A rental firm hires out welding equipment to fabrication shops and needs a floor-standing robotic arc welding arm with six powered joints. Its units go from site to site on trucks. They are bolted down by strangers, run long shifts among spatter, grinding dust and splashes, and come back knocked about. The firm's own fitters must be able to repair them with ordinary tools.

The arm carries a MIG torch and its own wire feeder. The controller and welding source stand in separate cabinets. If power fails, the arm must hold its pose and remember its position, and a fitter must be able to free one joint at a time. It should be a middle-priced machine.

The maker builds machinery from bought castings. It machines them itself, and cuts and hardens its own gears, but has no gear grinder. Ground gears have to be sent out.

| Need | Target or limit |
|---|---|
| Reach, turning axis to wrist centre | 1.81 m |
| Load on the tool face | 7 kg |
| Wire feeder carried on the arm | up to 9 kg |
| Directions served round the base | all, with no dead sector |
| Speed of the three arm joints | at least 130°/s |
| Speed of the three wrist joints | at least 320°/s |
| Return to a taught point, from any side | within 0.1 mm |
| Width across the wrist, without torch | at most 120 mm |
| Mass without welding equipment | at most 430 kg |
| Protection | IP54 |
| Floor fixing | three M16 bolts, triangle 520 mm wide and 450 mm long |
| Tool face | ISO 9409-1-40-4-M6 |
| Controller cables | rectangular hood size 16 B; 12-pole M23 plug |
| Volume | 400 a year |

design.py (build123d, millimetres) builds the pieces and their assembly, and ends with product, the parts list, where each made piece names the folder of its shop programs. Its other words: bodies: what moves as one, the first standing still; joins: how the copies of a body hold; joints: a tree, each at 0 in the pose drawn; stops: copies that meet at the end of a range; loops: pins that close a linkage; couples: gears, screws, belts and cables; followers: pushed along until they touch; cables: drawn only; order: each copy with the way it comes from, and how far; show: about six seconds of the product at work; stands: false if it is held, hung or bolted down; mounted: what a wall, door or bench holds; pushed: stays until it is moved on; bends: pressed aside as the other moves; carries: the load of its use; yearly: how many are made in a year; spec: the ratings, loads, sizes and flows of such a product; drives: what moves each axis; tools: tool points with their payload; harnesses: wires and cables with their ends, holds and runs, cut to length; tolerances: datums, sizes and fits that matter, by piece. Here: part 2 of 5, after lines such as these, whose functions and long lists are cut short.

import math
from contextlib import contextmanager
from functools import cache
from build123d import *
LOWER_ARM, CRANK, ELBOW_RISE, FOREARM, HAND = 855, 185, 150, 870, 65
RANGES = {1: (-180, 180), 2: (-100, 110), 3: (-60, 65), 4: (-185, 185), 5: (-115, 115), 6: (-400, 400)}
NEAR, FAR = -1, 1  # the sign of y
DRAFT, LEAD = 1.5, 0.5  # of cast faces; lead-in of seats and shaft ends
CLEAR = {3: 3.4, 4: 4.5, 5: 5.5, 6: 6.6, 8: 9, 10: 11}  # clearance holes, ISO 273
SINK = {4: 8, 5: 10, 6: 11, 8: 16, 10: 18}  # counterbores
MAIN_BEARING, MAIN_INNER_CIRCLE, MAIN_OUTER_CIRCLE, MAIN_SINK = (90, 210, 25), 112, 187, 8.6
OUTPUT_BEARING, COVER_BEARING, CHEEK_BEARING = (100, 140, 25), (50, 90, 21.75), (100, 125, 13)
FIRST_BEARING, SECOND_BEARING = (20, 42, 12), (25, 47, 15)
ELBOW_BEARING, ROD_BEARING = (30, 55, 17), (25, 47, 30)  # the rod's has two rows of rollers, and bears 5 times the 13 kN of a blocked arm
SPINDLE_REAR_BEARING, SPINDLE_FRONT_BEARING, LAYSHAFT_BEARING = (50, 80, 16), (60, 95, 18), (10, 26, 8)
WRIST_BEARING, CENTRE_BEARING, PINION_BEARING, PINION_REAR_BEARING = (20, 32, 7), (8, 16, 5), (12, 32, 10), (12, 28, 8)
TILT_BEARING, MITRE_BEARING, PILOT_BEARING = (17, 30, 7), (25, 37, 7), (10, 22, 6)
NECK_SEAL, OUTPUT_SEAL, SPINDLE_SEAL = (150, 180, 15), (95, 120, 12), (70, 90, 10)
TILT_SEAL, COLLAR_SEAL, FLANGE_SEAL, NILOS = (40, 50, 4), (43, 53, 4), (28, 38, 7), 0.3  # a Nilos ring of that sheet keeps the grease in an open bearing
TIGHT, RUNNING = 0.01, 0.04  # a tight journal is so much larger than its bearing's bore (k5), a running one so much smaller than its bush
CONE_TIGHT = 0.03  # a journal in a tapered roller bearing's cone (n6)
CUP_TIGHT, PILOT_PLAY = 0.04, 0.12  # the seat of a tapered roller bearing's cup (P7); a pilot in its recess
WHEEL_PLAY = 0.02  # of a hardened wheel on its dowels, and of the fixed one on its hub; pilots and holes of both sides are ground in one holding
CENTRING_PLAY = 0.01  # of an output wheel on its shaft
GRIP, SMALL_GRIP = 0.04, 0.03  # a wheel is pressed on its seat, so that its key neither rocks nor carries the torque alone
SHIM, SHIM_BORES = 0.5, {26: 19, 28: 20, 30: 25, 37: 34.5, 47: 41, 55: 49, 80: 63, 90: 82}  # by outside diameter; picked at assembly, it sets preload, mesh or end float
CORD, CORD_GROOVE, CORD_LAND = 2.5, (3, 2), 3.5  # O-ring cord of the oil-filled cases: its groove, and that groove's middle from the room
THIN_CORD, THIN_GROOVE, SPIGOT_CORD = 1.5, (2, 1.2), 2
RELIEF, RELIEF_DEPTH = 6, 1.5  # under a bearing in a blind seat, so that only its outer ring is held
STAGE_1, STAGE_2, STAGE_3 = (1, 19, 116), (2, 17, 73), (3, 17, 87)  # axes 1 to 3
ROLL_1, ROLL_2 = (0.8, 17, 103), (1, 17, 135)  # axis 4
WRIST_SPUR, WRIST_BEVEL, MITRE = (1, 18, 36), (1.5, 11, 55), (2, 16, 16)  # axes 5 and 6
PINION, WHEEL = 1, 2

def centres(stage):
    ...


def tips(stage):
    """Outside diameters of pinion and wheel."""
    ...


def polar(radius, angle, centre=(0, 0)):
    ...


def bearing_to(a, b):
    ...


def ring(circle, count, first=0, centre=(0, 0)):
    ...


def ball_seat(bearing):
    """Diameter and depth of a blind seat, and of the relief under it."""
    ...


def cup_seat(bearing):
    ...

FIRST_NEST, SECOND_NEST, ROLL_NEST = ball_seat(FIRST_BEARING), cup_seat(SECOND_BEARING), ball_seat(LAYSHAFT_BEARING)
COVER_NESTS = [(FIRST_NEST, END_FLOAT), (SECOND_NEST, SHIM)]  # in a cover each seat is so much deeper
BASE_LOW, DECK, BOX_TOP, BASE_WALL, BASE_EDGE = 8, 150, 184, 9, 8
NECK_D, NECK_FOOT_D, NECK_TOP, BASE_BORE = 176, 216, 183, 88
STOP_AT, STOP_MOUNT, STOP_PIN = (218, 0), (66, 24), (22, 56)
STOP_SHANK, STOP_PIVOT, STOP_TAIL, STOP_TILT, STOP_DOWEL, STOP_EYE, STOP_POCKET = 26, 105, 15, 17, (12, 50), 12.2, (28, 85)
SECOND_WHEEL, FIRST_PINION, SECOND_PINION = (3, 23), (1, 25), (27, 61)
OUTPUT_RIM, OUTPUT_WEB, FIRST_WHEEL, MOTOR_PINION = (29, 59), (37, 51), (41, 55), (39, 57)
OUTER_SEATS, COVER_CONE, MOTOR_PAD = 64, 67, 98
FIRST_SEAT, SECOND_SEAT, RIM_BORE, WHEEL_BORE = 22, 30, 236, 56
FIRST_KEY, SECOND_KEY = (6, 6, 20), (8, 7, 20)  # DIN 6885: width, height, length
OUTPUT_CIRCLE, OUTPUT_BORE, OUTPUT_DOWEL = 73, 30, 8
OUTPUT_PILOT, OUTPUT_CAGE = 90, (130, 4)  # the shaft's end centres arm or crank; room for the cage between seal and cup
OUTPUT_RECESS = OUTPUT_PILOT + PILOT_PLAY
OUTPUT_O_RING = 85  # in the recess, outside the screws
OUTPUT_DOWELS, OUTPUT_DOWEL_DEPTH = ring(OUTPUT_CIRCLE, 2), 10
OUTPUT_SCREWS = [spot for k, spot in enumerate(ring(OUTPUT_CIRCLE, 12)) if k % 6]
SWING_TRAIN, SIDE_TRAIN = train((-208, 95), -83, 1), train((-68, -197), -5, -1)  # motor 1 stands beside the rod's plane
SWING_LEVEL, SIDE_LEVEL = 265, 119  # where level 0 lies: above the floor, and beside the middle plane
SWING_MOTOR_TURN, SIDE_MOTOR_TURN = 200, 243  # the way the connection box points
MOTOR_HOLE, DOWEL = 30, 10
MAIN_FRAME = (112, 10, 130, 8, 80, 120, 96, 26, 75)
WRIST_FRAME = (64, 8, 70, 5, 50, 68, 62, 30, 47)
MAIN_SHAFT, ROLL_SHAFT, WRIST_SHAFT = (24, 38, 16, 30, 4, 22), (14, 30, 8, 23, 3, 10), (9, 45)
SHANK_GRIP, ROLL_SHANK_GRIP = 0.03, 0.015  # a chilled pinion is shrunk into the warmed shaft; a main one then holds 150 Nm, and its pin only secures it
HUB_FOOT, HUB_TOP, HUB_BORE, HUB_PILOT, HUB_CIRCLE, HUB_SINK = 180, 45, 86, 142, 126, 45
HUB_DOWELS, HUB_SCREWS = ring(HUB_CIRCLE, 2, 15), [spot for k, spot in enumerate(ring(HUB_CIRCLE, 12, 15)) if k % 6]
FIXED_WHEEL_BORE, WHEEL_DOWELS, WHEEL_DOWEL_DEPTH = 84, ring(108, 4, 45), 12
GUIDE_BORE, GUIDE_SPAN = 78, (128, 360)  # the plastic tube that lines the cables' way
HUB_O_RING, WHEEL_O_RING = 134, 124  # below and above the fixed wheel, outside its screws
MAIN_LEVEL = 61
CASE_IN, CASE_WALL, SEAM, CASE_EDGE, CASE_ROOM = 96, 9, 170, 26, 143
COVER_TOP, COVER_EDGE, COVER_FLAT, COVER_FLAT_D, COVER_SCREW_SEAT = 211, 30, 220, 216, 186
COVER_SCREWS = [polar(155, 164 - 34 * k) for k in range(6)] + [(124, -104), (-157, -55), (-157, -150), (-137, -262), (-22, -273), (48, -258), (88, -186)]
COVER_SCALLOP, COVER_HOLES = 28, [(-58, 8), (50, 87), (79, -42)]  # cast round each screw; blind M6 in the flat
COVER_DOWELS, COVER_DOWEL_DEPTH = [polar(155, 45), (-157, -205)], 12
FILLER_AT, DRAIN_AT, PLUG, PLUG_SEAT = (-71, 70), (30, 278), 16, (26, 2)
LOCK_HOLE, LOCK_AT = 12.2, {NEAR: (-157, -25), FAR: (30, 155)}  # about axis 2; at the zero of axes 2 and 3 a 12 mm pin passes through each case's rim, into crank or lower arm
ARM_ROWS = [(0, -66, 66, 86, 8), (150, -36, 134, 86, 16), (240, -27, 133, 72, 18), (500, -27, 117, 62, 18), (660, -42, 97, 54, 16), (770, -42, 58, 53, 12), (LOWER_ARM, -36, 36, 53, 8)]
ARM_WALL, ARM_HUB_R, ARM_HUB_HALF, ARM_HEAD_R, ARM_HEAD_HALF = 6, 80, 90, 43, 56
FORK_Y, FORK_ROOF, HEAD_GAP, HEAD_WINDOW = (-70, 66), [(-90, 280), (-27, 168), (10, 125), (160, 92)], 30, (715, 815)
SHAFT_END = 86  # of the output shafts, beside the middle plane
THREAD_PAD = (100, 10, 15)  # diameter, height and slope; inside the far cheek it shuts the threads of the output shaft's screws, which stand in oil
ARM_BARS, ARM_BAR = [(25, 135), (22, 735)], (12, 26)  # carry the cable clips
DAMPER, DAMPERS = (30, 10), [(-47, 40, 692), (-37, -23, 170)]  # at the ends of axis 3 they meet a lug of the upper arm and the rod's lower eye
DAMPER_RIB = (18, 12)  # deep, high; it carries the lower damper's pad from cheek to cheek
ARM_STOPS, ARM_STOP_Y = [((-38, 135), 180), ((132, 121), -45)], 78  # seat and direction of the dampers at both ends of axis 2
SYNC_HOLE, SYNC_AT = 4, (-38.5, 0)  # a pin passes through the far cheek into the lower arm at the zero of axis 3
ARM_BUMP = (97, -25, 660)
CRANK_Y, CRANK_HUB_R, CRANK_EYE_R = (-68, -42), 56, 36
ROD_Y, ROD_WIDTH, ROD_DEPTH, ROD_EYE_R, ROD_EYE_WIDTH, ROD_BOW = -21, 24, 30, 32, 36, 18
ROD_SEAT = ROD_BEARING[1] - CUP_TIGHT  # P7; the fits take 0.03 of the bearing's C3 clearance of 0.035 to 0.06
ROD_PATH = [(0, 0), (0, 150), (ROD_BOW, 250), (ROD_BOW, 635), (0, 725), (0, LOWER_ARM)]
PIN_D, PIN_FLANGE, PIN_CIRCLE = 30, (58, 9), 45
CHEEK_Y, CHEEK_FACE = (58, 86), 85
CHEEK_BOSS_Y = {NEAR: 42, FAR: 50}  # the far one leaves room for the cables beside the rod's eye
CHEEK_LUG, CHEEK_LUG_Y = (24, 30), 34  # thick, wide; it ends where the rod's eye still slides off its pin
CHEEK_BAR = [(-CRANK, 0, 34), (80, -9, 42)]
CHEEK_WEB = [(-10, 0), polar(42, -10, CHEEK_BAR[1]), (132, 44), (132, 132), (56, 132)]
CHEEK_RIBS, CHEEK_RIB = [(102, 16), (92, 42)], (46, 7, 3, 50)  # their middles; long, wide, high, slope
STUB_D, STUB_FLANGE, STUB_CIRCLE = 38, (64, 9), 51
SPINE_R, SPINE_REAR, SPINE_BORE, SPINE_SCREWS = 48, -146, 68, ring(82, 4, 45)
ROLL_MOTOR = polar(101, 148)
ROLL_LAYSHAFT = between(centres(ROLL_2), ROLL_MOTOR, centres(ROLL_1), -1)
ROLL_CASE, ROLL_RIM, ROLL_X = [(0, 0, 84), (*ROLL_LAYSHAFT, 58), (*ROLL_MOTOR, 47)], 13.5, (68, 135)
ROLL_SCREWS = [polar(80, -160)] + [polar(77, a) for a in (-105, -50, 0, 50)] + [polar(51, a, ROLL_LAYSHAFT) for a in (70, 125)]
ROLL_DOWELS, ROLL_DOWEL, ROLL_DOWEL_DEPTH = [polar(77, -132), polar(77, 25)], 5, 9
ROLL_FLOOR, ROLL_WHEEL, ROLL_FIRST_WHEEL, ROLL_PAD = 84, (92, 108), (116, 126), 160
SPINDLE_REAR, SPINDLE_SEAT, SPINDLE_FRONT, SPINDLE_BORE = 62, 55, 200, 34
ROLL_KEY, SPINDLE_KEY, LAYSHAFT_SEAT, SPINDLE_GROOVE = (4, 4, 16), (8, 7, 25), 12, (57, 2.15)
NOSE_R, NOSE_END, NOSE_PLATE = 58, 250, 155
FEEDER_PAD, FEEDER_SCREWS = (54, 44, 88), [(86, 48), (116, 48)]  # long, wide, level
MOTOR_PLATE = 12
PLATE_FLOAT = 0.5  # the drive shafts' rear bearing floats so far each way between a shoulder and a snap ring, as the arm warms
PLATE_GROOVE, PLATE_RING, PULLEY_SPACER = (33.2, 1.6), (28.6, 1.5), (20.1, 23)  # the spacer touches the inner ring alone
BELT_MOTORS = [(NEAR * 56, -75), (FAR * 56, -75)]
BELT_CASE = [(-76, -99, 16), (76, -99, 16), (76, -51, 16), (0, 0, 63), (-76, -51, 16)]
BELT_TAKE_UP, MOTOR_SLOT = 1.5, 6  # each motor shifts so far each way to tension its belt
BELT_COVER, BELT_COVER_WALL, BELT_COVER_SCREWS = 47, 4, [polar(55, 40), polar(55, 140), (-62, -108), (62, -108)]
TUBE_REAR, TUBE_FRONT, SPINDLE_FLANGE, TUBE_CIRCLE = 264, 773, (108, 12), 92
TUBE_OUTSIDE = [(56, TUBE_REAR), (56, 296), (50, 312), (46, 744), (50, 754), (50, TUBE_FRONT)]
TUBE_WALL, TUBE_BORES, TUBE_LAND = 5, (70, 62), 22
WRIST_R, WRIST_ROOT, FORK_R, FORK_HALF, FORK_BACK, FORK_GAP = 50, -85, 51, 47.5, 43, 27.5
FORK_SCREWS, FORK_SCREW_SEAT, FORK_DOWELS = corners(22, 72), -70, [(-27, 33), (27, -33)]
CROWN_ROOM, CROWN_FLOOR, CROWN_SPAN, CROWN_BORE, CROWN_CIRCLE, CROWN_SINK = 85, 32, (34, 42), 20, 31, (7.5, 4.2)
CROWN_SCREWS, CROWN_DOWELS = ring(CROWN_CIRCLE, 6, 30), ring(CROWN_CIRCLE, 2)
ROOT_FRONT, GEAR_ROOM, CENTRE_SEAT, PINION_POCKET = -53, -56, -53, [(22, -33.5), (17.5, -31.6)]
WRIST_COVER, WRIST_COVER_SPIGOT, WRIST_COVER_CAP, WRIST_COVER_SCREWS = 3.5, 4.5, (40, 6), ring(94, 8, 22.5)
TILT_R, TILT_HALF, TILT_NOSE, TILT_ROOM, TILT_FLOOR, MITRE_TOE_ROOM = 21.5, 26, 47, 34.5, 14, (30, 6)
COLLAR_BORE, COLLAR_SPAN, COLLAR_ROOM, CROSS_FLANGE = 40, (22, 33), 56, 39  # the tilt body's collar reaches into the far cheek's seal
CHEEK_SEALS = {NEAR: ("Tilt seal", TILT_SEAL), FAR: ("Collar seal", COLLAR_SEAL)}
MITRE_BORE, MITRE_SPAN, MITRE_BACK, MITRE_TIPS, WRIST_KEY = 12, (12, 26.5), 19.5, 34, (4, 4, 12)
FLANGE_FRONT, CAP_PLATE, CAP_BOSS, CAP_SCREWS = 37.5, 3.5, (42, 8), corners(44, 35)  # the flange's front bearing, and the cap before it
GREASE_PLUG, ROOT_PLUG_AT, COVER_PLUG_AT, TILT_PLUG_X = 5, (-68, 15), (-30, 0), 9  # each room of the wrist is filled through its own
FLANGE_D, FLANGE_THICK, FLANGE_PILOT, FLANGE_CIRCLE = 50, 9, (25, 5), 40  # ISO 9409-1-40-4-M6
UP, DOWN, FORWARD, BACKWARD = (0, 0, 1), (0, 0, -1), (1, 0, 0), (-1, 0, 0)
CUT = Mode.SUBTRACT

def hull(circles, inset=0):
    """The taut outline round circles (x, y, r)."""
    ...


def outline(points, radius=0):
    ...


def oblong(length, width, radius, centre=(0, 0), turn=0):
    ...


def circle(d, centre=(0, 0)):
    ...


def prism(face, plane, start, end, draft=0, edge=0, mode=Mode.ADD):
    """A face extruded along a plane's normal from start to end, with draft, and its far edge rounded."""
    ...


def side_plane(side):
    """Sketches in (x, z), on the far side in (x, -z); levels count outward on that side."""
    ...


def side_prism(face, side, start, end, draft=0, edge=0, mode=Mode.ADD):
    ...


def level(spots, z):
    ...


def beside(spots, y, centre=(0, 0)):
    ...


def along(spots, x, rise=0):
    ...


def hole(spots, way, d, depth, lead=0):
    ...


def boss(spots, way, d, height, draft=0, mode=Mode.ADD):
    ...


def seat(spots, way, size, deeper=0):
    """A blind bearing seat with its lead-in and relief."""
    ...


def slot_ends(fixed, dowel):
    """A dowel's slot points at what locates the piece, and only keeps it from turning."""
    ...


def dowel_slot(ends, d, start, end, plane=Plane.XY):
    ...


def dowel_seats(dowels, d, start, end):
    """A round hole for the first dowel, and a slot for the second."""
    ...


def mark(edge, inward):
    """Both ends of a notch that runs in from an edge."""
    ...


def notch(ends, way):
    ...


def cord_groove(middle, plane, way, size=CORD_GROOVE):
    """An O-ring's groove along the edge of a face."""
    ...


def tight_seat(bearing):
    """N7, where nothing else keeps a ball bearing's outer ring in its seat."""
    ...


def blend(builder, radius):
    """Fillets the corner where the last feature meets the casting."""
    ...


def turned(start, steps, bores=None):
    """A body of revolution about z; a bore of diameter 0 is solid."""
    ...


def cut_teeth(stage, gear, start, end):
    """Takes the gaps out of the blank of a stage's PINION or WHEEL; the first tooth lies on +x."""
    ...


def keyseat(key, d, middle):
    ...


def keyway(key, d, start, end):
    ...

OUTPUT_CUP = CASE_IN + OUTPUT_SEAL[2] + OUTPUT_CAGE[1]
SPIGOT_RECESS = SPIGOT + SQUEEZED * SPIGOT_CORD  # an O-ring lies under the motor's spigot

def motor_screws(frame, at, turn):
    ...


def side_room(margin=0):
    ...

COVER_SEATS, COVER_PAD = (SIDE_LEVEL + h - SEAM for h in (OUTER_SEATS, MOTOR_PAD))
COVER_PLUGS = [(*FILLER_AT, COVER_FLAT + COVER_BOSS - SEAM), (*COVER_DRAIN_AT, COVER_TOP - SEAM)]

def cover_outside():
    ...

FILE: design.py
@cache
def cover_room():
    with BuildPart() as room:
        prism(side_room(), Plane.XY, 0, COVER_SEATS, 5, 4)
        with BuildSketch() as pocket:
            Circle(126)
            Circle(COVER_BEARING[1] / 2 + 12, mode=CUT)
            with Locations(SIDE_TRAIN[2]):
                Circle(SECOND_BEARING[1] / 2 + 22, mode=CUT)
        prism(pocket.face(), Plane.XY, COVER_SEATS - 1, COVER_FLAT - SEAM - 14, 0, 5)
    return room.part


def side_cover():
    motor = SIDE_TRAIN[0]
    with BuildPart() as cover:
        add(cover_outside())
        add(cover_room(), mode=CUT)
        seat([(0, 0, COVER_SEATS)], UP, cup_seat(COVER_BEARING), COVER_CONE - OUTER_SEATS + SHIM)
        for spot, nest in zip(SIDE_TRAIN[1:], COVER_NESTS):
            seat([(*spot, COVER_SEATS)], UP, *nest)
        hole(level(COVER_HOLES, COVER_FLAT - SEAM), DOWN, 6, 7)
        cord_groove(side_room(CORD_LAND), Plane.XY, 1)
        hole(level(COVER_SCREWS, 0), UP, CLEAR[8], COVER_SCREW_SEAT - SEAM)
        hole(level(COVER_SCREWS, COVER_SCREW_SEAT - SEAM), UP, SINK[8], 40)
        dowel_seats(COVER_DOWELS, DOWEL, 0, COVER_DOWEL_DEPTH)
        prism(oblong(MAIN_FRAME[0] + 4, MAIN_FRAME[0] + 4, 12, motor, SIDE_MOTOR_TURN), Plane.XY, COVER_PAD, COVER_PAD + 10, mode=CUT)
        hole([(*motor, COVER_PAD)], DOWN, MAIN_FRAME[4], SPIGOT_RECESS, LEAD)
        hole([(*motor, COVER_PAD)], DOWN, MOTOR_HOLE, COVER_PAD)
        hole(level(motor_screws(MAIN_FRAME, motor, SIDE_MOTOR_TURN), COVER_PAD), DOWN, 8, 12)
        for spot in COVER_PLUGS:
            hole([spot], DOWN, *PLUG_SEAT)
            hole([spot], DOWN, PLUG, spot[2] - COVER_SEATS + 1)
    return cover.part


def make_near_cover():
    with BuildPart() as cover:
        add(side_cover())
        hole(level([LOCK_AT[NEAR]], 0), UP, LOCK_HOLE, COVER_TOP - SEAM)
    return cover.part


def make_far_cover():
    x, z = LOCK_AT[FAR]
    with BuildPart() as cover:
        add(mirror(side_cover(), Plane.XZ, mode=Mode.PRIVATE))
        hole([(x, -z, 0)], UP, LOCK_HOLE, COVER_TOP - SEAM)
    return cover.part


# ======== Lower arm, crank and rod; z runs along the arm
def arm_section(z, back, front, half, bevel, inset=0):
    """Front and back lean away from the parting at y = 0."""
    back, front, half, lean = back + inset, front - inset, half - inset, (half - bevel) * math.tan(math.radians(2))
    one_side = [(front - lean, half - bevel), (front - bevel, half), (back + bevel, half), (back + lean, half - bevel)]
    return Pos(0, 0, z) * outline([(front, 0), *one_side, (back, 0), *[(x, -y) for x, y in one_side[::-1]]])


def damper_pad(x, y, z, mode=Mode.ADD):
    side_prism(oblong(26, DAMPER[0] + 6, 4, (x + 12, z)), math.copysign(1, y), 0, abs(y) + 16, DRAFT, mode=mode)


@cache
def arm_outside():
    with BuildPart() as arm:
        loft([arm_section(*row) for row in ARM_ROWS], ruled=True)
        for side in (NEAR, FAR):
            side_prism(circle(2 * ARM_HUB_R + 4), side, 0, ARM_HUB_HALF, DRAFT)
            side_prism(circle(2 * ARM_HEAD_R + 2, (0, LOWER_ARM)), side, 0, ARM_HEAD_HALF, DRAFT)
        for spot in DAMPERS:
            damper_pad(*spot)
        for spot, way in ARM_STOPS:
            side_prism(oblong(40, DAMPER[0] + 4, 3, polar(-20, way, spot), way), FAR, FORK_Y[1] - 2, ARM_HUB_HALF)
        side_prism(circle(26, ARM_BUMP[::2]), NEAR, 0, 48, 3, 3)
    return arm.part


@cache
def arm_room():
    with BuildPart() as room:
        loft([arm_section(*row[:4], row[4] - 3, ARM_WALL) for row in [(60, -50, 90, 68, 14), (150, -36, 134, 70, 16), *ARM_ROWS[2:-1], (800, -40, 48, 45, 12)]], ruled=True)
        prism(outline([*FORK_ROOF, (160, -100), (-90, -100)]), Plane.XZ, -FORK_Y[1], -FORK_Y[0])
        prism(outline([(-60, HEAD_WINDOW[0]), (0, HEAD_WINDOW[0]), (0, HEAD_WINDOW[1] - 30), (28, HEAD_WINDOW[1] - 22), (28, HEAD_WINDOW[1] - 9), (60, HEAD_WINDOW[1]), (60, 920), (-60, 920)]), Plane.XZ, -HEAD_GAP, HEAD_GAP)
        side_prism(circle(THREAD_PAD[0]), FAR, FORK_Y[1] + 1, FORK_Y[1] - THREAD_PAD[1], THREAD_PAD[2], 3, CUT)
        blend(room, 4)
        for x, z in ARM_BARS:
            prism(oblong(*ARM_BAR, 3, (x + ARM_BAR[0] / 2, z)), Plane.XZ, -ARM_HUB_HALF, ARM_HUB_HALF, mode=CUT)
        x, y, z = DAMPERS[0]
        boss([(x + 3, y, z)], FORWARD, 22, 19, mode=CUT)
        x, y, z = DAMPERS[1]
        damper_pad(x, y, z, CUT)
        prism(oblong(*DAMPER_RIB, 3, (x + 6 + DAMPER_RIB[0] / 2, z + DAMPER_RIB[1] / 2)), Plane.XZ, -ARM_HUB_HALF, ARM_HUB_HALF, mode=CUT)
    return room.part


ARM_CLIPS = [(x, y, z) for (x, z), pair in zip(ARM_BARS, ((4, 52), (-22.5, 22.5))) for y in pair]

ARM_STOP_SEATS = [((x, ARM_STOP_Y, z), Vector(beside([polar(1, way)], 0)[0])) for (x, z), way in ARM_STOPS]
ARM_MARK = mark((ARM_HUB_R, ARM_HUB_HALF, 0), BACKWARD)


def make_lower_arm():
    with BuildPart() as arm:
        add(arm_outside())
        add(arm_room(), mode=CUT)
        hole([(0, ARM_HUB_HALF, 0)], (0, -1, 0), OUTPUT_RECESS, ARM_HUB_HALF - SHAFT_END, LEAD)
        cord_groove(circle(OUTPUT_O_RING + THIN_CORD), side_plane(FAR).offset(SHAFT_END), -1, THIN_GROOVE)
        hole(beside(OUTPUT_SCREWS, SHAFT_END), (0, -1, 0), 10, SHAFT_END - FORK_Y[1])
        hole(beside(OUTPUT_DOWELS, SHAFT_END), (0, -1, 0), OUTPUT_DOWEL, 11, LEAD)
        hole([(0, -ARM_HUB_HALF, 0)], (0, 1, 0), *tight_seat(CHEEK_BEARING)[1:], LEAD)
        hole([(0, -ARM_HUB_HALF, 0)], (0, 1, 0), CHEEK_BEARING[1] - RELIEF, ARM_HUB_HALF + FORK_Y[0])
        for side in (NEAR, FAR):
            seat([(0, side * ARM_HEAD_HALF, LOWER_ARM)], (0, -side, 0), cup_seat(ELBOW_BEARING), SHIM)
        hole(beside([SYNC_AT], ARM_HEAD_HALF, (0, LOWER_ARM)), (0, -1, 0), SYNC_HOLE, 8)
        hole(beside([LOCK_AT[FAR]], ARM_HUB_HALF), (0, -1, 0), LOCK_HOLE, 20)
        notch(ARM_MARK, (0, -1, 0))
        for spot, out in ARM_STOP_SEATS:
            hole([spot], -out, 8, 13)
        for x, y, z in DAMPERS:
            hole([(x + 1, y, z)], BACKWARD, DAMPER[0] + 2, 5)
            hole([(x + 1, y, z)], FORWARD, 8, 13)
        hole(ARM_CLIPS, FORWARD, 5, ARM_BAR[0])
    return arm.part


def pin_screws(y):
    return beside(ring(PIN_CIRCLE, 2, 90), y, (-CRANK, 0))


@cache
def crank_casting():
    with BuildPart() as crank:
        prism(hull([(0, 0, CRANK_HUB_R), (-CRANK, 0, CRANK_EYE_R)]), Plane.XZ, -CRANK_Y[1], -CRANK_Y[0], 3)
        prism(hull([(-86, 0, 26), (-125, 0, 22)]), Plane.XZ, -CRANK_Y[0], -CRANK_Y[0] - 12, 8, 5, CUT)
    return crank.part


def make_crank():
    shoulder = ARM_HUB_HALF - CHEEK_BEARING[2]
    with BuildPart() as crank:
        add(crank_casting())
        boss([(0, CRANK_Y[0], 0)], (0, -1, 0), CHEEK_BEARING[0] + 6, shoulder + CRANK_Y[0])
        boss([(0, -shoulder, 0)], (0, -1, 0), CHEEK_BEARING[0] + 2 * TIGHT, CHEEK_BEARING[2])
        hole([(0, -ARM_HUB_HALF, 0)], (0, 1, 0), OUTPUT_RECESS, ARM_HUB_HALF - SHAFT_END, LEAD)
        cord_groove(circle(OUTPUT_O_RING + THIN_CORD), side_plane(NEAR).offset(SHAFT_END), -1, THIN_GROOVE)
        hole(beside(OUTPUT_SCREWS, -SHAFT_END), (0, 1, 0), 10, 20)
        hole(beside(OUTPUT_DOWELS, -SHAFT_END), (0, 1, 0), OUTPUT_DOWEL, 11, LEAD)
        hole([(-CRANK, CRANK_Y[0], 0)], (0, 1, 0), PIN_D, CRANK_Y[1] - CRANK_Y[0], LEAD)
        hole(pin_screws(CRANK_Y[0]), (0, 1, 0), 5, 14)
        hole(beside([LOCK_AT[NEAR]], CRANK_Y[0]), (0, 1, 0), LOCK_HOLE, 16)
    return crank.part


ROD_EYES = [(0, 0), (0, LOWER_ARM)]


@cache
def rod_casting():
    """Drawn flat: y runs along the rod, and z = 0 is its parting."""
    with BuildSketch() as bar:
        Polygon(*[(x + ROD_DEPTH / 2, y) for x, y in ROD_PATH], *[(x - ROD_DEPTH / 2, y) for x, y in ROD_PATH[::-1]], align=None)
        with Locations(*ROD_EYES):
            Circle(ROD_EYE_R)
        fillet([v for v in bar.vertices() if 100 < v.Y < LOWER_ARM - 100], 150)
        fillet([v for v in bar.vertices() if abs(abs(v.X) - ROD_DEPTH / 2) < 0.1 and min(v.Y, LOWER_ARM - v.Y) < ROD_EYE_R], 45)
    with BuildPart() as rod:
        for way in (1, -1):
            prism(bar.face(), Plane.XY, 0, way * ROD_WIDTH / 2, 3, 4)
            boss(level(ROD_EYES, 0), (0, 0, way), 2 * ROD_EYE_R - 2, ROD_EYE_WIDTH / 2, 3)
    return rod.part


def make_rod():
    """Each bearing is pressed against a shoulder on the side of its pin's root, so the rod cannot leave it."""
    mouths = level(ROD_EYES, -ROD_EYE_WIDTH / 2)
    with BuildPart() as rod:
        add(rod_casting())
        hole(mouths, UP, ROD_SEAT, (ROD_EYE_WIDTH + ROD_BEARING[2]) / 2, LEAD)
        hole(mouths, UP, ROD_BEARING[1] - RELIEF, ROD_EYE_WIDTH)
    return rod.part


# ======== Upper arm; z = 0 is the elbow's level
ON_TUBE = Pos(0, ELBOW_RISE)
ROLL_MOTOR_TURN = bearing_to((0, 0), ROLL_MOTOR) + 90
LAYSHAFT_REAR, LAYSHAFT_FRONT = ROLL_FLOOR - LAYSHAFT_BEARING[2], ROLL_X[1] + 2
FEEDER_LEVEL = ELBOW_RISE + FEEDER_PAD[2]
HOSE_CLIP = (-150, CHEEK_Y[1], 5)
CHEEK_CLIPS = [(92, -CHEEK_Y[1], 98), (92, -CHEEK_Y[1], 70)]


def cheek_lug():
    """Its face lies flat against the upper damper when axis 3 stands at the start of its range."""
    (x, _, z), angle = DAMPERS[0], RANGES[3][0]
    middle = (x + 1 - DAMPER[1] - CHEEK_LUG[0] / 2, z - LOWER_ARM)
    return oblong(*CHEEK_LUG, 4, polar(math.hypot(*middle), bearing_to((0, 0), middle) + angle), angle)


@cache
def upper_casting():
    tube_axis = lambda x: [(x, 0, ELBOW_RISE)]
    with BuildSketch() as cheek:
        add(hull(CHEEK_BAR))
        add(outline(CHEEK_WEB))
        fillet([v for v in cheek.vertices() if v.X > -CRANK / 2 and v.Y > 0], 12)
    with BuildPart() as housing:
        prism(ON_TUBE * hull(ROLL_CASE), Plane.YZ, ROLL_X[1], ROLL_X[0], 0, 10)
        boss(tube_axis(SPINE_REAR), FORWARD, 2 * SPINE_R, ROLL_X[0] - SPINE_REAR)
        boss(tube_axis(ROLL_X[0]), BACKWARD, 2 * SPINE_R + 30, 30, 26)
        for side in (NEAR, FAR):
            side_prism(cheek.face(), side, *CHEEK_Y, 0, 6)
            side_prism(circle(2 * CHEEK_BAR[0][2] - 2, CHEEK_BAR[0][:2]), side, CHEEK_Y[0], CHEEK_BOSS_Y[side], 3, 3)
            for spot in CHEEK_RIBS:
                side_prism(oblong(*CHEEK_RIB[:2], 3, spot, CHEEK_RIB[3]), side, CHEEK_Y[1], CHEEK_Y[1] + CHEEK_RIB[2], 10, 1.5)
        side_prism(cheek_lug(), FAR, CHEEK_Y[0], CHEEK_LUG_Y, DRAFT)
        prism(oblong(*FEEDER_PAD[:2], 8, ((FEEDER_SCREWS[0][0] + FEEDER_SCREWS[1][0]) / 2, FEEDER_SCREWS[0][1])), Plane.XY, ELBOW_RISE + 20, FEEDER_LEVEL)
        prism(ON_TUBE * hull(ROLL_CASE, ROLL_RIM), Plane.YZ, ROLL_X[1], ROLL_FLOOR, 0, 4, CUT)
        hole(tube_axis(SPINE_REAR), FORWARD, SPINE_BORE, ROLL_FLOOR - SPINE_REAR)
        hole(tube_axis(SPINE_REAR + 22), FORWARD, 2 * SPINE_R - 14, 40 - SPINE_REAR - 22)
    return housing.part


def make_upper_arm_housing():
    across = lambda spots, x: along(spots, x, ELBOW_RISE)
    with BuildPart() as housing:
        add(upper_casting())
        hole(across([(0, 0)], ROLL_FLOOR), BACKWARD, SPINDLE_REAR_BEARING[1], ROLL_FLOOR - SPINDLE_REAR + SHIM, LEAD)
        hole(across([(0, 0)], ROLL_FLOOR), BACKWARD, SPINDLE_REAR_BEARING[1] - RELIEF, ROLL_FLOOR - SPINDLE_REAR + SHIM + RELIEF_DEPTH)
        seat(across([ROLL_LAYSHAFT], ROLL_FLOOR), BACKWARD, ROLL_NEST)
        hole(across(ROLL_SCREWS, ROLL_X[1]), BACKWARD, 6, 15)
        hole(across(ROLL_DOWELS, ROLL_X[1]), BACKWARD, ROLL_DOWEL, ROLL_DOWEL_DEPTH)
        hole(across([(0, 0)], SPINE_REAR), FORWARD, SPINE_BORE + 2, 5, LEAD)
        hole(across(SPINE_SCREWS, SPINE_REAR), FORWARD, 6, 14)
        for side in (NEAR, FAR):
            hole([(0, side * CHEEK_FACE, 0)], (0, side, 0), STUB_FLANGE[0] + 2, 2)
            hole([(0, side * CHEEK_FACE, 0)], (0, -side, 0), STUB_D, CHEEK_FACE - CHEEK_Y[0], LEAD)
            hole(beside(ring(STUB_CIRCLE, 4, 45), side * CHEEK_FACE), (0, -side, 0), 5, CHEEK_FACE - CHEEK_Y[0])
        hole([(-CRANK, -CHEEK_FACE, 0)], (0, -1, 0), PIN_FLANGE[0] + 2, 2)
        hole([(-CRANK, -CHEEK_FACE, 0)], (0, 1, 0), PIN_D, CHEEK_FACE - CHEEK_BOSS_Y[NEAR], LEAD)
        hole(pin_screws(-CHEEK_FACE), (0, 1, 0), 5, 14)
        hole([(-CRANK, CHEEK_BOSS_Y[FAR], 0)], (0, 1, 0), 18, CHEEK_Y[1] - CHEEK_BOSS_Y[FAR])  # lets the driver reach the rod's screw
        hole(beside([SYNC_AT], CHEEK_Y[0]), (0, 1, 0), SYNC_HOLE, CHEEK_Y[1] - CHEEK_Y[0])
        hole(level(FEEDER_SCREWS, FEEDER_LEVEL), DOWN, 8, 17)
        hole([HOSE_CLIP], (0, -1, 0), 5, 11)
        hole(CHEEK_CLIPS, (0, 1, 0), 5, 11)
    return housing.part


# The gear cover is drawn with z along the tube, and (x, y) as (y, z) about the tube's axis.
@cache
def gear_cover_outside():
    with BuildPart() as cover:
        prism(hull(ROLL_CASE), Plane.XY, ROLL_X[1], NOSE_PLATE, 3, 5)
        prism(circle(2 * NOSE_R + 4), Plane.XY, NOSE_PLATE - 1, NOSE_END, DRAFT)
        prism(circle(2 * NOSE_R + 16), Plane.XY, NOSE_PLATE - 1, NOSE_PLATE + 7, 40)
        prism(oblong(WRIST_FRAME[0] + 6, WRIST_FRAME[0] + 6, 12, ROLL_MOTOR, ROLL_MOTOR_TURN), Plane.XY, NOSE_PLATE - 6, ROLL_PAD, 3)
    return cover.part


NOSE_BORE, NOSE_MARK = SPINDLE_FRONT_BEARING[1] + 4, mark((0, NOSE_R - 0.5, NOSE_END), (0, -1, 0))


def make_gear_cover():
    with BuildPart() as cover:
        add(gear_cover_outside())
        hole([(0, 0, ROLL_X[1])], UP, NOSE_BORE, SPINDLE_FRONT - 4 - ROLL_X[1])
        hole([(0, 0, SPINDLE_FRONT - 4)], UP, SPINDLE_FRONT_BEARING[1] - TIGHT, SPINDLE_FRONT_BEARING[2] + 4, LEAD)
        hole([(0, 0, NOSE_END)], DOWN, SPINDLE_SEAL[1], SPINDLE_SEAL[2], LEAD)
        hole([(0, 0, NOSE_END)], DOWN, SPINDLE_SEAL[1] - 4, NOSE_END - SPINDLE_FRONT)
        seat([(*ROLL_LAYSHAFT, ROLL_X[1])], UP, ROLL_NEST, LAYSHAFT_FRONT - ROLL_X[1] + SHIM)
        notch(NOSE_MARK, DOWN)
        hole(level(ROLL_SCREWS, ROLL_X[1]), UP, CLEAR[6], 13)
        hole(level(ROLL_SCREWS, ROLL_X[1] + 13), UP, SINK[6] - 0.5, 12)
        dowel_seats(ROLL_DOWELS, ROLL_DOWEL, ROLL_X[1], ROLL_X[1] + ROLL_DOWEL_DEPTH)
        hole([(*ROLL_MOTOR, ROLL_PAD)], DOWN, WRIST_FRAME[4], SPIGOT_RECESS, LEAD)
        hole([(*ROLL_MOTOR, ROLL_PAD)], DOWN, 18, ROLL_PAD - ROLL_X[1])
        hole(level(motor_screws(WRIST_FRAME, ROLL_MOTOR, ROLL_MOTOR_TURN), ROLL_PAD), DOWN, 5, 10)
    return cover.part


PLATE_BEARING = -PLATE_FLOAT - WRIST_BEARING[2]  # the level of its rear face
PLATE_CLIPS = [(y, BELT_CASE[0][1] - BELT_CASE[0][2]) for y in (-2, 42.5)]
MOTOR_SLOTS = [[polar(way * BELT_TAKE_UP, bearing_to((0, 0), at), spot) for way in (-1, 1)] for at in BELT_MOTORS for spot in motor_screws(WRIST_FRAME, at, 0)]


def make_motor_plate():
    """Carries the motors of axes 5 and 6 and the drive shafts' rear bearing; z = 0 lies on the housing."""
    with BuildPart() as plate:
        prism(hull(BELT_CASE), Plane.XY, 0, -MOTOR_PLATE)
        boss([(0, 0, 0)], UP, SPINE_BORE + 2 - PILOT_PLAY, 4)
        hole([(0, 0, -MOTOR_PLATE)], UP, WRIST_BEARING[1], MOTOR_PLATE, LEAD)
        hole([(0, 0, PLATE_BEARING - PLATE_FLOAT)], DOWN, *PLATE_GROOVE)
        hole([(0, 0, 4)], DOWN, WRIST_BEARING[1] - 4, MOTOR_PLATE)
        hole(level(SPINE_SCREWS, 0), DOWN, CLEAR[6], MOTOR_PLATE)
        hole(level(SPINE_SCREWS, -MOTOR_PLATE), UP, SINK[6], 7)
        hole(level(BELT_MOTORS, 0), DOWN, WRIST_FRAME[4] + 2 * BELT_TAKE_UP, MOTOR_PLATE)
        with BuildSketch() as slots:
            for ends in MOTOR_SLOTS:
                SlotArc(Edge.make_line(*ends), MOTOR_SLOT)
        extrude(slots.sketch, MOTOR_PLATE, dir=DOWN, mode=CUT)
        hole(level(BELT_COVER_SCREWS, 0), DOWN, 4, MOTOR_PLATE)
        hole(level(PLATE_CLIPS, -MOTOR_PLATE / 2), (0, 1, 0), 5, 10)
    return plate.part


@cache
def belt_cover_outside():
    with BuildPart() as cover:
        prism(hull(BELT_CASE), Plane.XY, 0, -BELT_COVER, DRAFT, 6)
    return cover.part


@cache
def belt_cover_room():
    with BuildPart() as room:
        prism(hull(BELT_CASE, BELT_COVER_WALL), Plane.XY, 0, BELT_COVER_WALL - BELT_COVER, DRAFT, 3)
        boss(level(BELT_COVER_SCREWS, 0), DOWN, 11, BELT_COVER, -DRAFT, CUT)
    return room.part


def make_belt_cover():
    with BuildPart() as cover:
        add(belt_cover_outside())
        add(belt_cover_room(), mode=CUT)
        hole(level(BELT_COVER_SCREWS, 0), DOWN, CLEAR[4], BELT_COVER)
        hole(level(BELT_COVER_SCREWS, -32), DOWN, SINK[4] - 0.5, BELT_COVER)
    return cover.part


# ======== Forearm and wrist
@cache
def tube_outside():
    with BuildPart() as tube:
        with BuildSketch(Plane.XZ) as profile:
            Polygon((0, TUBE_REAR), *TUBE_OUTSIDE, (0, TUBE_FRONT), align=None)
            fillet([v for v in profile.vertices() if TUBE_REAR < v.Y < TUBE_FRONT], 12)
        revolve(axis=Axis.Z)
    return tube.part


@cache
def tube_room():
    (rear, front), wall = (d / 2 - 3 for d in TUBE_BORES), [(r - TUBE_WALL, z) for r, z in TUBE_OUTSIDE[2:4]]
    with BuildPart() as room:
        revolve(Plane.XZ * outline([(0, TUBE_REAR), (rear, TUBE_REAR), (rear, TUBE_REAR + TUBE_LAND), *wall, (front, TUBE_FRONT - TUBE_LAND + 2), (front, TUBE_FRONT), (0, TUBE_FRONT)]), Axis.Z)
    return room.part


def make_forearm_tube():
    with BuildPart() as tube:
        add(tube_outside())
        add(tube_room(), mode=CUT)
        hole([(0, 0, TUBE_REAR)], UP, TUBE_BORES[0], 6, LEAD)
        hole([(0, 0, TUBE_FRONT)], DOWN, TUBE_BORES[1], 8, LEAD)
        hole(level(ring(TUBE_CIRCLE, 8, 22.5), TUBE_REAR), UP, 6, 14)
        hole(level(FORK_SCREWS, TUBE_FRONT), DOWN, 6, 15)
    return tube.part


LAYSHAFTS = [(side * centres(WRIST_SPUR), 0) for side in (NEAR, FAR)]
FORK_SWING = RANGES[5][1]  # the notch lets the tilt body swing so far each way
FORK_MARK = mark((FORK_R, FORK_GAP, 0), (0, 1, 0))

TILT_SEAT = CROWN_SPAN[1] + SHIM  # where the bearings of axis 5 begin
TILT_SHOULDER, FLANGE_SHOULDER = MITRE_BACK - SHIM, FLANGE_FRONT + MITRE_BEARING[2]


def fork_notch():
    """Room for the tilt body, and further out for the flange, at both ends of the swing."""
    inner, outer = TILT_R + 1.5, FLANGE_D / 2 + 3.5
    upper = [polar(aside, FORK_SWING + 90, polar(out, FORK_SWING)) for out, aside in ((44, inner), (52, outer), (90, outer))]
    apex = (-inner / math.sin(math.radians(FORK_SWING)), 0)
    return outline([apex, *[(x, -z) for x, z in upper], (60, -upper[-1][1]), (60, upper[-1][1]), *upper[::-1]], 4)


def gear_room():
    return hull([(*spot, tips(WRIST_SPUR)[1] / 2 + 1) for spot in LAYSHAFTS])


@cache
def fork_casting():
    with BuildPart() as fork:
        with BuildSketch() as side_view:
            Circle(FORK_R)
            Rectangle(-WRIST_ROOT - 8, 2 * FORK_BACK, align=(Align.MAX, Align.CENTER))
        for side in (NEAR, FAR):
            side_prism(side_view.face(), side, 0, FORK_HALF)
        boss([(WRIST_ROOT, 0, 0)], FORWARD, 2 * WRIST_R, ROOT_FRONT - WRIST_ROOT)
    return fork.part


CENTRE_NEST = (*tight_seat(CENTRE_BEARING)[1:], CENTRE_BEARING[1] - RELIEF / 2, RELIEF_DEPTH)


def make_wrist_fork():
    with BuildPart() as fork:
        add(fork_casting())
        prism(fork_notch(), Plane.XZ, -FORK_GAP, FORK_GAP, mode=CUT)
        prism(gear_room(), Plane.YZ, WRIST_ROOT, GEAR_ROOM, mode=CUT)
        hole(along(LAYSHAFTS, GEAR_ROOM), FORWARD, *tight_seat(PINION_BEARING)[1:], LEAD)
        for d, floor in PINION_POCKET:
            hole(along(LAYSHAFTS, GEAR_ROOM), FORWARD, d, floor - GEAR_ROOM)
        seat([(GEAR_ROOM, 0, 0)], FORWARD, CENTRE_NEST, CENTRE_SEAT - GEAR_ROOM)
        hole(beside([ROOT_PLUG_AT], WRIST_R), (0, -1, 0), GREASE_PLUG, 14)
        notch(FORK_MARK, BACKWARD)
        hole(along(FORK_SCREWS, WRIST_ROOT), FORWARD, CLEAR[6], FORK_SCREW_SEAT - WRIST_ROOT)
        hole(along(FORK_SCREWS, FORK_SCREW_SEAT), FORWARD, SINK[6], 35)
        hole(along(FORK_DOWELS, WRIST_ROOT), FORWARD, 4, 7)
        for side in (NEAR, FAR):
            inward = (0, -side, 0)
            hole([(0, side * FORK_HALF, 0)], inward, CROWN_ROOM, FORK_HALF - CROWN_FLOOR)
            hole([(0, side * FORK_HALF, 0)], inward, CROWN_ROOM + 2 * THIN_GROOVE[1], THIN_GROOVE[0], LEAD)
            hole([(0, side * CROWN_FLOOR, 0)], inward, CHEEK_SEALS[side][1][1], CROWN_FLOOR - FORK_GAP + LEAD * (side == FAR), LEAD)  # the larger seat runs out in the throat
            hole(beside(WRIST_COVER_SCREWS, side * FORK_HALF), inward, 3, 8)
    return fork.part


def make_wrist_plate():
    """Closes the wrist's gear room; z runs along the tube from the wrist centre."""
    rear = TUBE_FRONT - FOREARM
    with BuildPart() as plate:
        turned(*WRIST_PLATE)
        seat(level(LAYSHAFTS, WRIST_ROOT), DOWN, ball_seat(tight_seat(PINION_REAR_BEARING)), SHIM)
        hole(level(FORK_SCREWS, rear), UP, CLEAR[6], WRIST_ROOT - rear)
        hole(level(FORK_DOWELS, WRIST_ROOT), DOWN, 4, 6)
    return plate.part


WRIST_PLATE = (TUBE_FRONT - FOREARM - 7, [(TUBE_BORES[1], TUBE_FRONT - FOREARM), (2 * WRIST_R, WRIST_ROOT)], [(WRIST_BEARING[1] - 2 * TIGHT, TUBE_FRONT - FOREARM), (27, TUBE_FRONT - FOREARM + 2), (22, WRIST_ROOT)])


# The covers are drawn with z outward from the cheek. They hold the bearings of axis 5, and their shims set the bevel wheels' mesh and the preload.
WRIST_COVER_FLOOR = TILT_SEAT + TILT_BEARING[2] + SHIM - FORK_HALF
WRIST_COVER_BLANK = (-WRIST_COVER_SPIGOT, [(CROWN_ROOM - RUNNING, 0), (2 * FORK_R - 1, WRIST_COVER), WRIST_COVER_CAP])


def make_wrist_cover():
    with BuildPart() as cover:
        turned(*WRIST_COVER_BLANK)
        seat([(0, 0, -WRIST_COVER_SPIGOT)], UP, ball_seat(TILT_BEARING), WRIST_COVER_SPIGOT + WRIST_COVER_FLOOR - TILT_BEARING[2])
        hole(level(WRIST_COVER_SCREWS, 0), UP, CLEAR[3], WRIST_COVER)
        hole(level([COVER_PLUG_AT], WRIST_COVER), DOWN, GREASE_PLUG, WRIST_COVER + WRIST_COVER_SPIGOT)
    return cover.part


CROWN_SLOTS, TILT_SLOT_DEPTH = [slot_ends((0, 0), spot) for spot in CROWN_DOWELS], 7  # pilots centre the tilt body and the bevel wheels


def make_tilt_body():
    outside = MITRE_BEARING[1]
    with BuildPart() as body:
        prism(hull([(0, 0, TILT_R), *[(TILT_NOSE - 1, way * (TILT_R - 1), 1) for way in (1, -1)]]), Plane.XZ, -TILT_HALF, TILT_HALF)
        hole([(0, TILT_HALF, 0)], (0, -1, 0), outside, TILT_HALF - TILT_SHOULDER, LEAD)
        side_prism(circle(COLLAR_ROOM) - circle(COLLAR_BORE - RUNNING), FAR, TILT_HALF, COLLAR_SPAN[0], mode=CUT)
        hole([(0, TILT_HALF, 0)], (0, -1, 0), TILT_ROOM, TILT_HALF + TILT_FLOOR)
        hole([(0, -TILT_FLOOR, 0)], (0, -1, 0), PILOT_BEARING[1], TILT_HALF - TILT_FLOOR, LEAD)
        hole(beside(CROWN_SCREWS, -TILT_HALF), (0, 1, 0), 4, 9.5)
        for ends in CROWN_SLOTS:
            dowel_slot(ends, 4, TILT_HALF, TILT_HALF - TILT_SLOT_DEPTH, side_plane(NEAR))
        hole([(TILT_NOSE, 0, 0)], BACKWARD, outside, TILT_NOSE - TILT_SHOULDER, LEAD)
        hole([(TILT_NOSE, 0, 0)], BACKWARD, TILT_ROOM, TILT_NOSE - MITRE_SPAN[0])
        hole([(TILT_NOSE, 0, 0)], BACKWARD, MITRE_TOE_ROOM[0], TILT_NOSE - MITRE_TOE_ROOM[1])
        hole(along(CAP_SCREWS, TILT_NOSE), BACKWARD, 3, 8)
        hole([(TILT_PLUG_X, 0, TILT_R)], DOWN, GREASE_PLUG, 9)
    return body.part


CAP_END, CAP_MARK = TILT_NOSE + CAP_BOSS[1], mark((TILT_HALF, 0, TILT_NOSE + CAP_PLATE), BACKWARD)


def nose_cap_outline():
    return oblong(2 * TILT_HALF, 2 * TILT_R, 4)


def make_nose_cap():
    """Clamps the flange's bearings against the tilt body's shoulder, and holds their seal; z runs along axis 6."""
    with BuildPart() as cap:
        prism(nose_cap_outline(), Plane.XY, TILT_NOSE, TILT_NOSE + CAP_PLATE)
        boss([(0, 0, TILT_NOSE)], UP, *CAP_BOSS)
        boss([(0, 0, TILT_NOSE)], DOWN, MITRE_BEARING[1] - RUNNING, TILT_NOSE - FLANGE_SHOULDER - SHIM)
        hole([(0, 0, CAP_END)], DOWN, *FLANGE_SEAL[1:], LEAD)
        hole([(0, 0, CAP_END)], DOWN, MITRE_BEARING[1] - 4, CAP_END - FLANGE_SHOULDER)
        hole(level(CAP_SCREWS, TILT_NOSE), UP, CLEAR[3], CAP_PLATE)
        notch(CAP_MARK, DOWN)
    return cap.part


# ======== Main gear trains: (start, steps of diameter and end, bores)
MOTOR_END = MOTOR_PAD - MAIN_SHAFT[1]
OUTPUT_CONE = OUTPUT_CUP + OUTPUT_BEARING[2] - SIDE_LEVEL
MOTOR_PINION_BLANK = (MOTOR_PINION[0], [(tips(STAGE_1)[0], MOTOR_PINION[1]), (MAIN_SHAFT[2] + SHANK_GRIP, MOTOR_END + MAIN_SHAFT[3])])
FIRST_SHAFT_BLANK = (-FIRST_BEARING[2], [(FIRST_BEARING[0] + TIGHT, 0), (25, FIRST_PINION[0]), (tips(STAGE_2)[0], FIRST_PINION[1]), (28, FIRST_WHEEL[0]), (FIRST_SEAT + GRIP, OUTER_SEATS), (FIRST_BEARING[0] + TIGHT, OUTER_SEATS + FIRST_BEARING[2])])
FIRST_WHEEL_BLANK = (FIRST_WHEEL[0], [(tips(STAGE_1)[1], FIRST_WHEEL[1]), (35, OUTER_SEATS)], [(FIRST_SEAT, OUTER_SEATS)])
SECOND_SHAFT_BLANK = (-SECOND_BEARING[2], [(SECOND_BEARING[0] + CONE_TIGHT, 0), (SECOND_SEAT + GRIP, SECOND_PINION[0]), (tips(STAGE_3)[0], SECOND_PINION[1]), (32, OUTER_SEATS), (SECOND_BEARING[0] + CONE_TIGHT, OUTER_SEATS + SECOND_BEARING[2])])
SECOND_WHEEL_BLANK = (0, [(44, SECOND_WHEEL[0]), (tips(STAGE_2)[1], SECOND_WHEEL[1]), (44, SECOND_PINION[0])], [(SECOND_SEAT, SECOND_PINION[0])])
OUTPUT_SHAFT_BLANK = (SHAFT_END - SIDE_LEVEL, [(OUTPUT_PILOT, ARM_HUB_HALF + LEAD - SIDE_LEVEL), (OUTPUT_SEAL[0], OUTPUT_CUP - SIDE_LEVEL), (OUTPUT_BEARING[0] + CONE_TIGHT, OUTPUT_CONE), (110, OUTPUT_WEB[0]), (WHEEL_BORE - CENTRING_PLAY, COVER_CONE), (COVER_BEARING[0] + CONE_TIGHT, COVER_CONE + 20)], [(OUTPUT_BORE, COVER_CONE + 20)])
OUTPUT_WHEEL_BLANK = (OUTPUT_RIM[0], [(tips(STAGE_3)[1], OUTPUT_RIM[1])], [(RIM_BORE, OUTPUT_WEB[0]), (WHEEL_BORE, OUTPUT_WEB[1]), (RIM_BORE, OUTPUT_RIM[1])])
FIXED_WHEEL_BLANK = (OUTPUT_RIM[0], [(tips(STAGE_3)[1], OUTPUT_RIM[1]), (132, MAIN_LEVEL), (MAIN_BEARING[0], MAIN_LEVEL + 5)], [(RIM_BORE, HUB_TOP - 3), (NECK_SEAL[0] + WHEEL_PLAY, HUB_TOP), (FIXED_WHEEL_BORE, MAIN_LEVEL + 5)])
HUB_BLANK = (HUB_FOOT - SWING_LEVEL, [(HUB_PILOT, NECK_TOP - SWING_LEVEL), (NECK_SEAL[0], HUB_TOP)], [(HUB_BORE, HUB_TOP)])
GUIDE_BLANK = (GUIDE_SPAN[0] - SWING_LEVEL, [(FIXED_WHEEL_BORE - 1, HUB_TOP), (FIXED_WHEEL_BORE + 0.1, MAIN_LEVEL + 5), (MAIN_BEARING[0] - 1, GUIDE_SPAN[1] - SWING_LEVEL)], [(GUIDE_BORE, GUIDE_SPAN[1] - SWING_LEVEL)])
FIRST_KEY_AT, SECOND_KEY_AT = (FIRST_WHEEL[0] + OUTER_SEATS) / 2, SECOND_PINION[0] / 2


def cross_hole(d, z, length=40):
    hole([(-length / 2, 0, z)], FORWARD, d, length)


def make_motor_pinion():
    """Its shank has no shoulder, and stands on the floor of the rotor's bore."""
    with BuildPart() as pinion:
        turned(*MOTOR_PINION_BLANK)
        cut_teeth(STAGE_1, PINION, *MOTOR_PINION)
        cross_hole(MAIN_SHAFT[4], MOTOR_END + MAIN_SHAFT[5])
    return pinion.part


def make_first_shaft():
    with BuildPart() as shaft:
        turned(*FIRST_SHAFT_BLANK)
        cut_teeth(STAGE_2, PINION, *FIRST_PINION)
        keyseat(FIRST_KEY, FIRST_SEAT, FIRST_KEY_AT)
    return shaft.part


def make_first_wheel():
    with BuildPart() as wheel:
        turned(*FIRST_WHEEL_BLANK)
        cut_teeth(STAGE_1, WHEEL, *FIRST_WHEEL)
        keyway(FIRST_KEY, FIRST_SEAT, FIRST_WHEEL[0], OUTER_SEATS)
    return wheel.part


def make_second_shaft():
    with BuildPart() as shaft:
        turned(*SECOND_SHAFT_BLANK)
        cut_teeth(STAGE_3, PINION, *SECOND_PINION)
        keyseat(SECOND_KEY, SECOND_SEAT, SECOND_KEY_AT)
    return shaft.part


def make_second_wheel():
    with BuildPart() as wheel:
        turned(*SECOND_WHEEL_BLANK)
        cut_teeth(STAGE_2, WHEEL, *SECOND_WHEEL)
        keyway(SECOND_KEY, SECOND_SEAT, 0, SECOND_PINION[0])
    return wheel.part


def make_output_shaft():
    end = OUTPUT_SHAFT_BLANK[0]
    with BuildPart() as shaft:
        turned(*OUTPUT_SHAFT_BLANK)
        hole(level(OUTPUT_SCREWS, end), UP, CLEAR[10], OUTPUT_WEB[0] - end)
        hole(level(OUTPUT_DOWELS, end), UP, OUTPUT_DOWEL, OUTPUT_DOWEL_DEPTH)
        hole(level(OUTPUT_DOWELS, OUTPUT_WEB[0]), DOWN, OUTPUT_DOWEL, OUTPUT_DOWEL_DEPTH)
    return shaft.part


def make_output_wheel():
    with BuildPart() as wheel:
        turned(*OUTPUT_WHEEL_BLANK)
        hole(level(OUTPUT_SCREWS, OUTPUT_WEB[1]), DOWN, CLEAR[10], 20)
        hole(level(OUTPUT_DOWELS, OUTPUT_WEB[1]), DOWN, OUTPUT_DOWEL + WHEEL_PLAY, 20)
        cut_teeth(STAGE_3, WHEEL, *OUTPUT_RIM)
    return wheel.part


def make_fixed_wheel():
    """The wheel of axis 1 stands still; the last pinion walks round it."""
    with BuildPart() as wheel:
        turned(*FIXED_WHEEL_BLANK)
        hole(level(ring(MAIN_INNER_CIRCLE, 12), HUB_TOP), UP, CLEAR[8], MAIN_LEVEL - HUB_TOP)
        hole(level(WHEEL_DOWELS, MAIN_LEVEL), DOWN, DOWEL + WHEEL_PLAY, MAIN_LEVEL - HUB_TOP)
        cord_groove(circle(WHEEL_O_RING + THIN_CORD), Plane.XY.offset(MAIN_LEVEL), -1, THIN_GROOVE)
        cut_teeth(STAGE_3, WHEEL, *OUTPUT_RIM)
    return wheel.part


def make_hub():
    """Carries the main bearing and the fixed wheel; the cables rise through its bore."""
    foot = HUB_BLANK[0]
    with BuildPart() as hub:
        turned(*HUB_BLANK)
        hole(level(ring(MAIN_INNER_CIRCLE, 12), foot), UP, 14, HUB_SINK)
        hole(level(ring(MAIN_INNER_CIRCLE, 12), foot), UP, CLEAR[8], HUB_TOP - foot)
        hole(level(HUB_SCREWS, foot), UP, 10, 22)
        hole(level(HUB_DOWELS, foot), UP, DOWEL, 13, LEAD)
        hole(level(WHEEL_DOWELS, HUB_TOP), DOWN, DOWEL, WHEEL_DOWEL_DEPTH, LEAD)
        cord_groove(circle(HUB_O_RING + CORD), Plane.XY.offset(HUB_TOP), -1)
    return hub.part


def make_cable_guide():
    with BuildPart() as guide:
        turned(*GUIDE_BLANK)
    return guide.part


# ======== Pivots: z counts outward from the middle plane
STUB_BLANK = (ARM_HEAD_HALF - ELBOW_BEARING[2], [(ELBOW_BEARING[0] + CONE_TIGHT, ARM_HEAD_HALF + NILOS), (STUB_D, CHEEK_FACE), (STUB_FLANGE[0], CHEEK_FACE + STUB_FLANGE[1])])
PIN_END, HEAD_SINK = -ROD_Y - ROD_BEARING[2] / 2, (9.5, 5)
STOP_PIN_BLANK = (-STOP_TAIL, [(STOP_SHANK, DECK + STOP_MOUNT[1] + LEAD - STOP_PIVOT), (STOP_PIN[0], DECK + STOP_MOUNT[1] + STOP_PIN[1] - STOP_PIVOT)])  # from its pivot


def pin_blank(face):
    return PIN_END, [(ROD_BEARING[0] + TIGHT, PIN_END + ROD_BEARING[2]), (PIN_D, face), (PIN_FLANGE[0], face + PIN_FLANGE[1])]


def flanged_pin(blank, screws):
    face, top = blank[1][-2][1], blank[1][-1][1]
    turned(*blank)
    hole(level(screws, top), DOWN, CLEAR[5], top - face)
    hole(level(screws, top), DOWN, *HEAD_SINK)


def make_elbow_shaft():
    """Its screws draw it into its bearing; moved to the threads between them, they force it out."""
    with BuildPart() as shaft:
        flanged_pin(STUB_BLANK, ring(STUB_CIRCLE, 4, 45))
        hole(level(ring(STUB_CIRCLE, 4), CHEEK_FACE + STUB_FLANGE[1]), DOWN, 5, STUB_FLANGE[1])
    return shaft.part


def make_crank_pin(face=-CRANK_Y[0]):
    with BuildPart() as pin:
        flanged_pin(pin_blank(face), ring(PIN_CIRCLE, 2, 90))
        hole([(0, 0, PIN_END)], UP, 10, 21)
    return pin.part


def make_arm_pin():
    return make_crank_pin(CHEEK_FACE)


def make_stop_pin():
    with BuildPart() as pin:
        turned(*STOP_PIN_BLANK)
        cross_hole(STOP_EYE, 0)
    return pin.part


# ======== Axis 4 and the drive shafts: z runs along the tube from the elbow
ROLL_END = ROLL_PAD - ROLL_SHAFT[1]
ROLL_PINION, LAYSHAFT_PINION = (ROLL_FIRST_WHEEL[0] - 1, ROLL_FIRST_WHEEL[1] + 1), (ROLL_WHEEL[0] - 2, ROLL_WHEEL[1] + 2)
SPINDLE_SHOULDER, SPINDLE_NECK = ROLL_WHEEL[1] + 4, TUBE_REAR - SPINDLE_FLANGE[1]
SPINDLE_HUB = SPINDLE_REAR + SPINDLE_REAR_BEARING[2]
ROLL_PINION_BLANK = (ROLL_PINION[0], [(tips(ROLL_1)[0], ROLL_PINION[1]), (11, ROLL_END), (ROLL_SHAFT[2] + ROLL_SHANK_GRIP, ROLL_END + ROLL_SHAFT[3] - 1)])
LAYSHAFT_BLANK = (LAYSHAFT_REAR, [(LAYSHAFT_BEARING[0] + TIGHT, ROLL_FLOOR), (14, LAYSHAFT_PINION[0]), (tips(ROLL_2)[0], LAYSHAFT_PINION[1]), (14, ROLL_FIRST_WHEEL[0]), (LAYSHAFT_SEAT + SMALL_GRIP, LAYSHAFT_FRONT), (LAYSHAFT_BEARING[0] + TIGHT, LAYSHAFT_FRONT + LAYSHAFT_BEARING[2])])
ROLL_FIRST_WHEEL_BLANK = (ROLL_FIRST_WHEEL[0], [(tips(ROLL_1)[1], ROLL_FIRST_WHEEL[1]), (21, LAYSHAFT_FRONT)], [(LAYSHAFT_SEAT, LAYSHAFT_FRONT)])
ROLL_WHEEL_BLANK = (SPINDLE_HUB, [(71, ROLL_WHEEL[0]), (tips(ROLL_2)[1], ROLL_WHEEL[1]), (71, SPINDLE_SHOULDER)], [(SPINDLE_SEAT, SPINDLE_SHOULDER)])
SPINDLE_BLANK = (SPINDLE_REAR, [(SPINDLE_REAR_BEARING[0] + TIGHT, SPINDLE_HUB), (SPINDLE_SEAT + GRIP, SPINDLE_SHOULDER), (SPINDLE_FRONT_BEARING[0], SPINDLE_FRONT + SPINDLE_FRONT_BEARING[2]), (SPINDLE_SEAL[0], SPINDLE_NECK), (SPINDLE_FLANGE[0], TUBE_REAR), (TUBE_BORES[0], TUBE_REAR + 5)], [(SPINDLE_BORE, TUBE_REAR + 5)])
ROLL_KEY_AT, SPINDLE_KEY_AT, SPINDLE_SCREW_SEAT = (ROLL_FIRST_WHEEL[0] + LAYSHAFT_FRONT) / 2, (SPINDLE_HUB + SPINDLE_SHOULDER) / 2, SPINDLE_NECK + 6.5
SPINDLE_MARK = mark((0, SPINDLE_FLANGE[0] / 2, SPINDLE_NECK), (0, -1, 0))


def make_roll_pinion():
    with BuildPart() as pinion:
        turned(*ROLL_PINION_BLANK)
        cut_teeth(ROLL_1, PINION, *ROLL_PINION)
        cross_hole(ROLL_SHAFT[4], ROLL_END + ROLL_SHAFT[5])
    return pinion.part


def make_roll_layshaft():
    with BuildPart() as shaft:
        turned(*LAYSHAFT_BLANK)
        cut_teeth(ROLL_2, PINION, *LAYSHAFT_PINION)
        keyseat(ROLL_KEY, LAYSHAFT_SEAT, ROLL_KEY_AT)
    return shaft.part


def make_roll_first_wheel():
    with BuildPart() as wheel:
        turned(*ROLL_FIRST_WHEEL_BLANK)
        cut_teeth(ROLL_1, WHEEL, *ROLL_FIRST_WHEEL)
        keyway(ROLL_KEY, LAYSHAFT_SEAT, ROLL_FIRST_WHEEL[0], LAYSHAFT_FRONT)
    return wheel.part


def make_roll_wheel():
    with BuildPart() as wheel:
        turned(*ROLL_WHEEL_BLANK)
        cut_teeth(ROLL_2, WHEEL, *ROLL_WHEEL)
        keyway(SPINDLE_KEY, SPINDLE_SEAT, SPINDLE_HUB, SPINDLE_SHOULDER)
    return wheel.part


def ring_groove(d, low, high):
    prism(circle(d + 8) - circle(d), Plane.XY, low, high, mode=CUT)
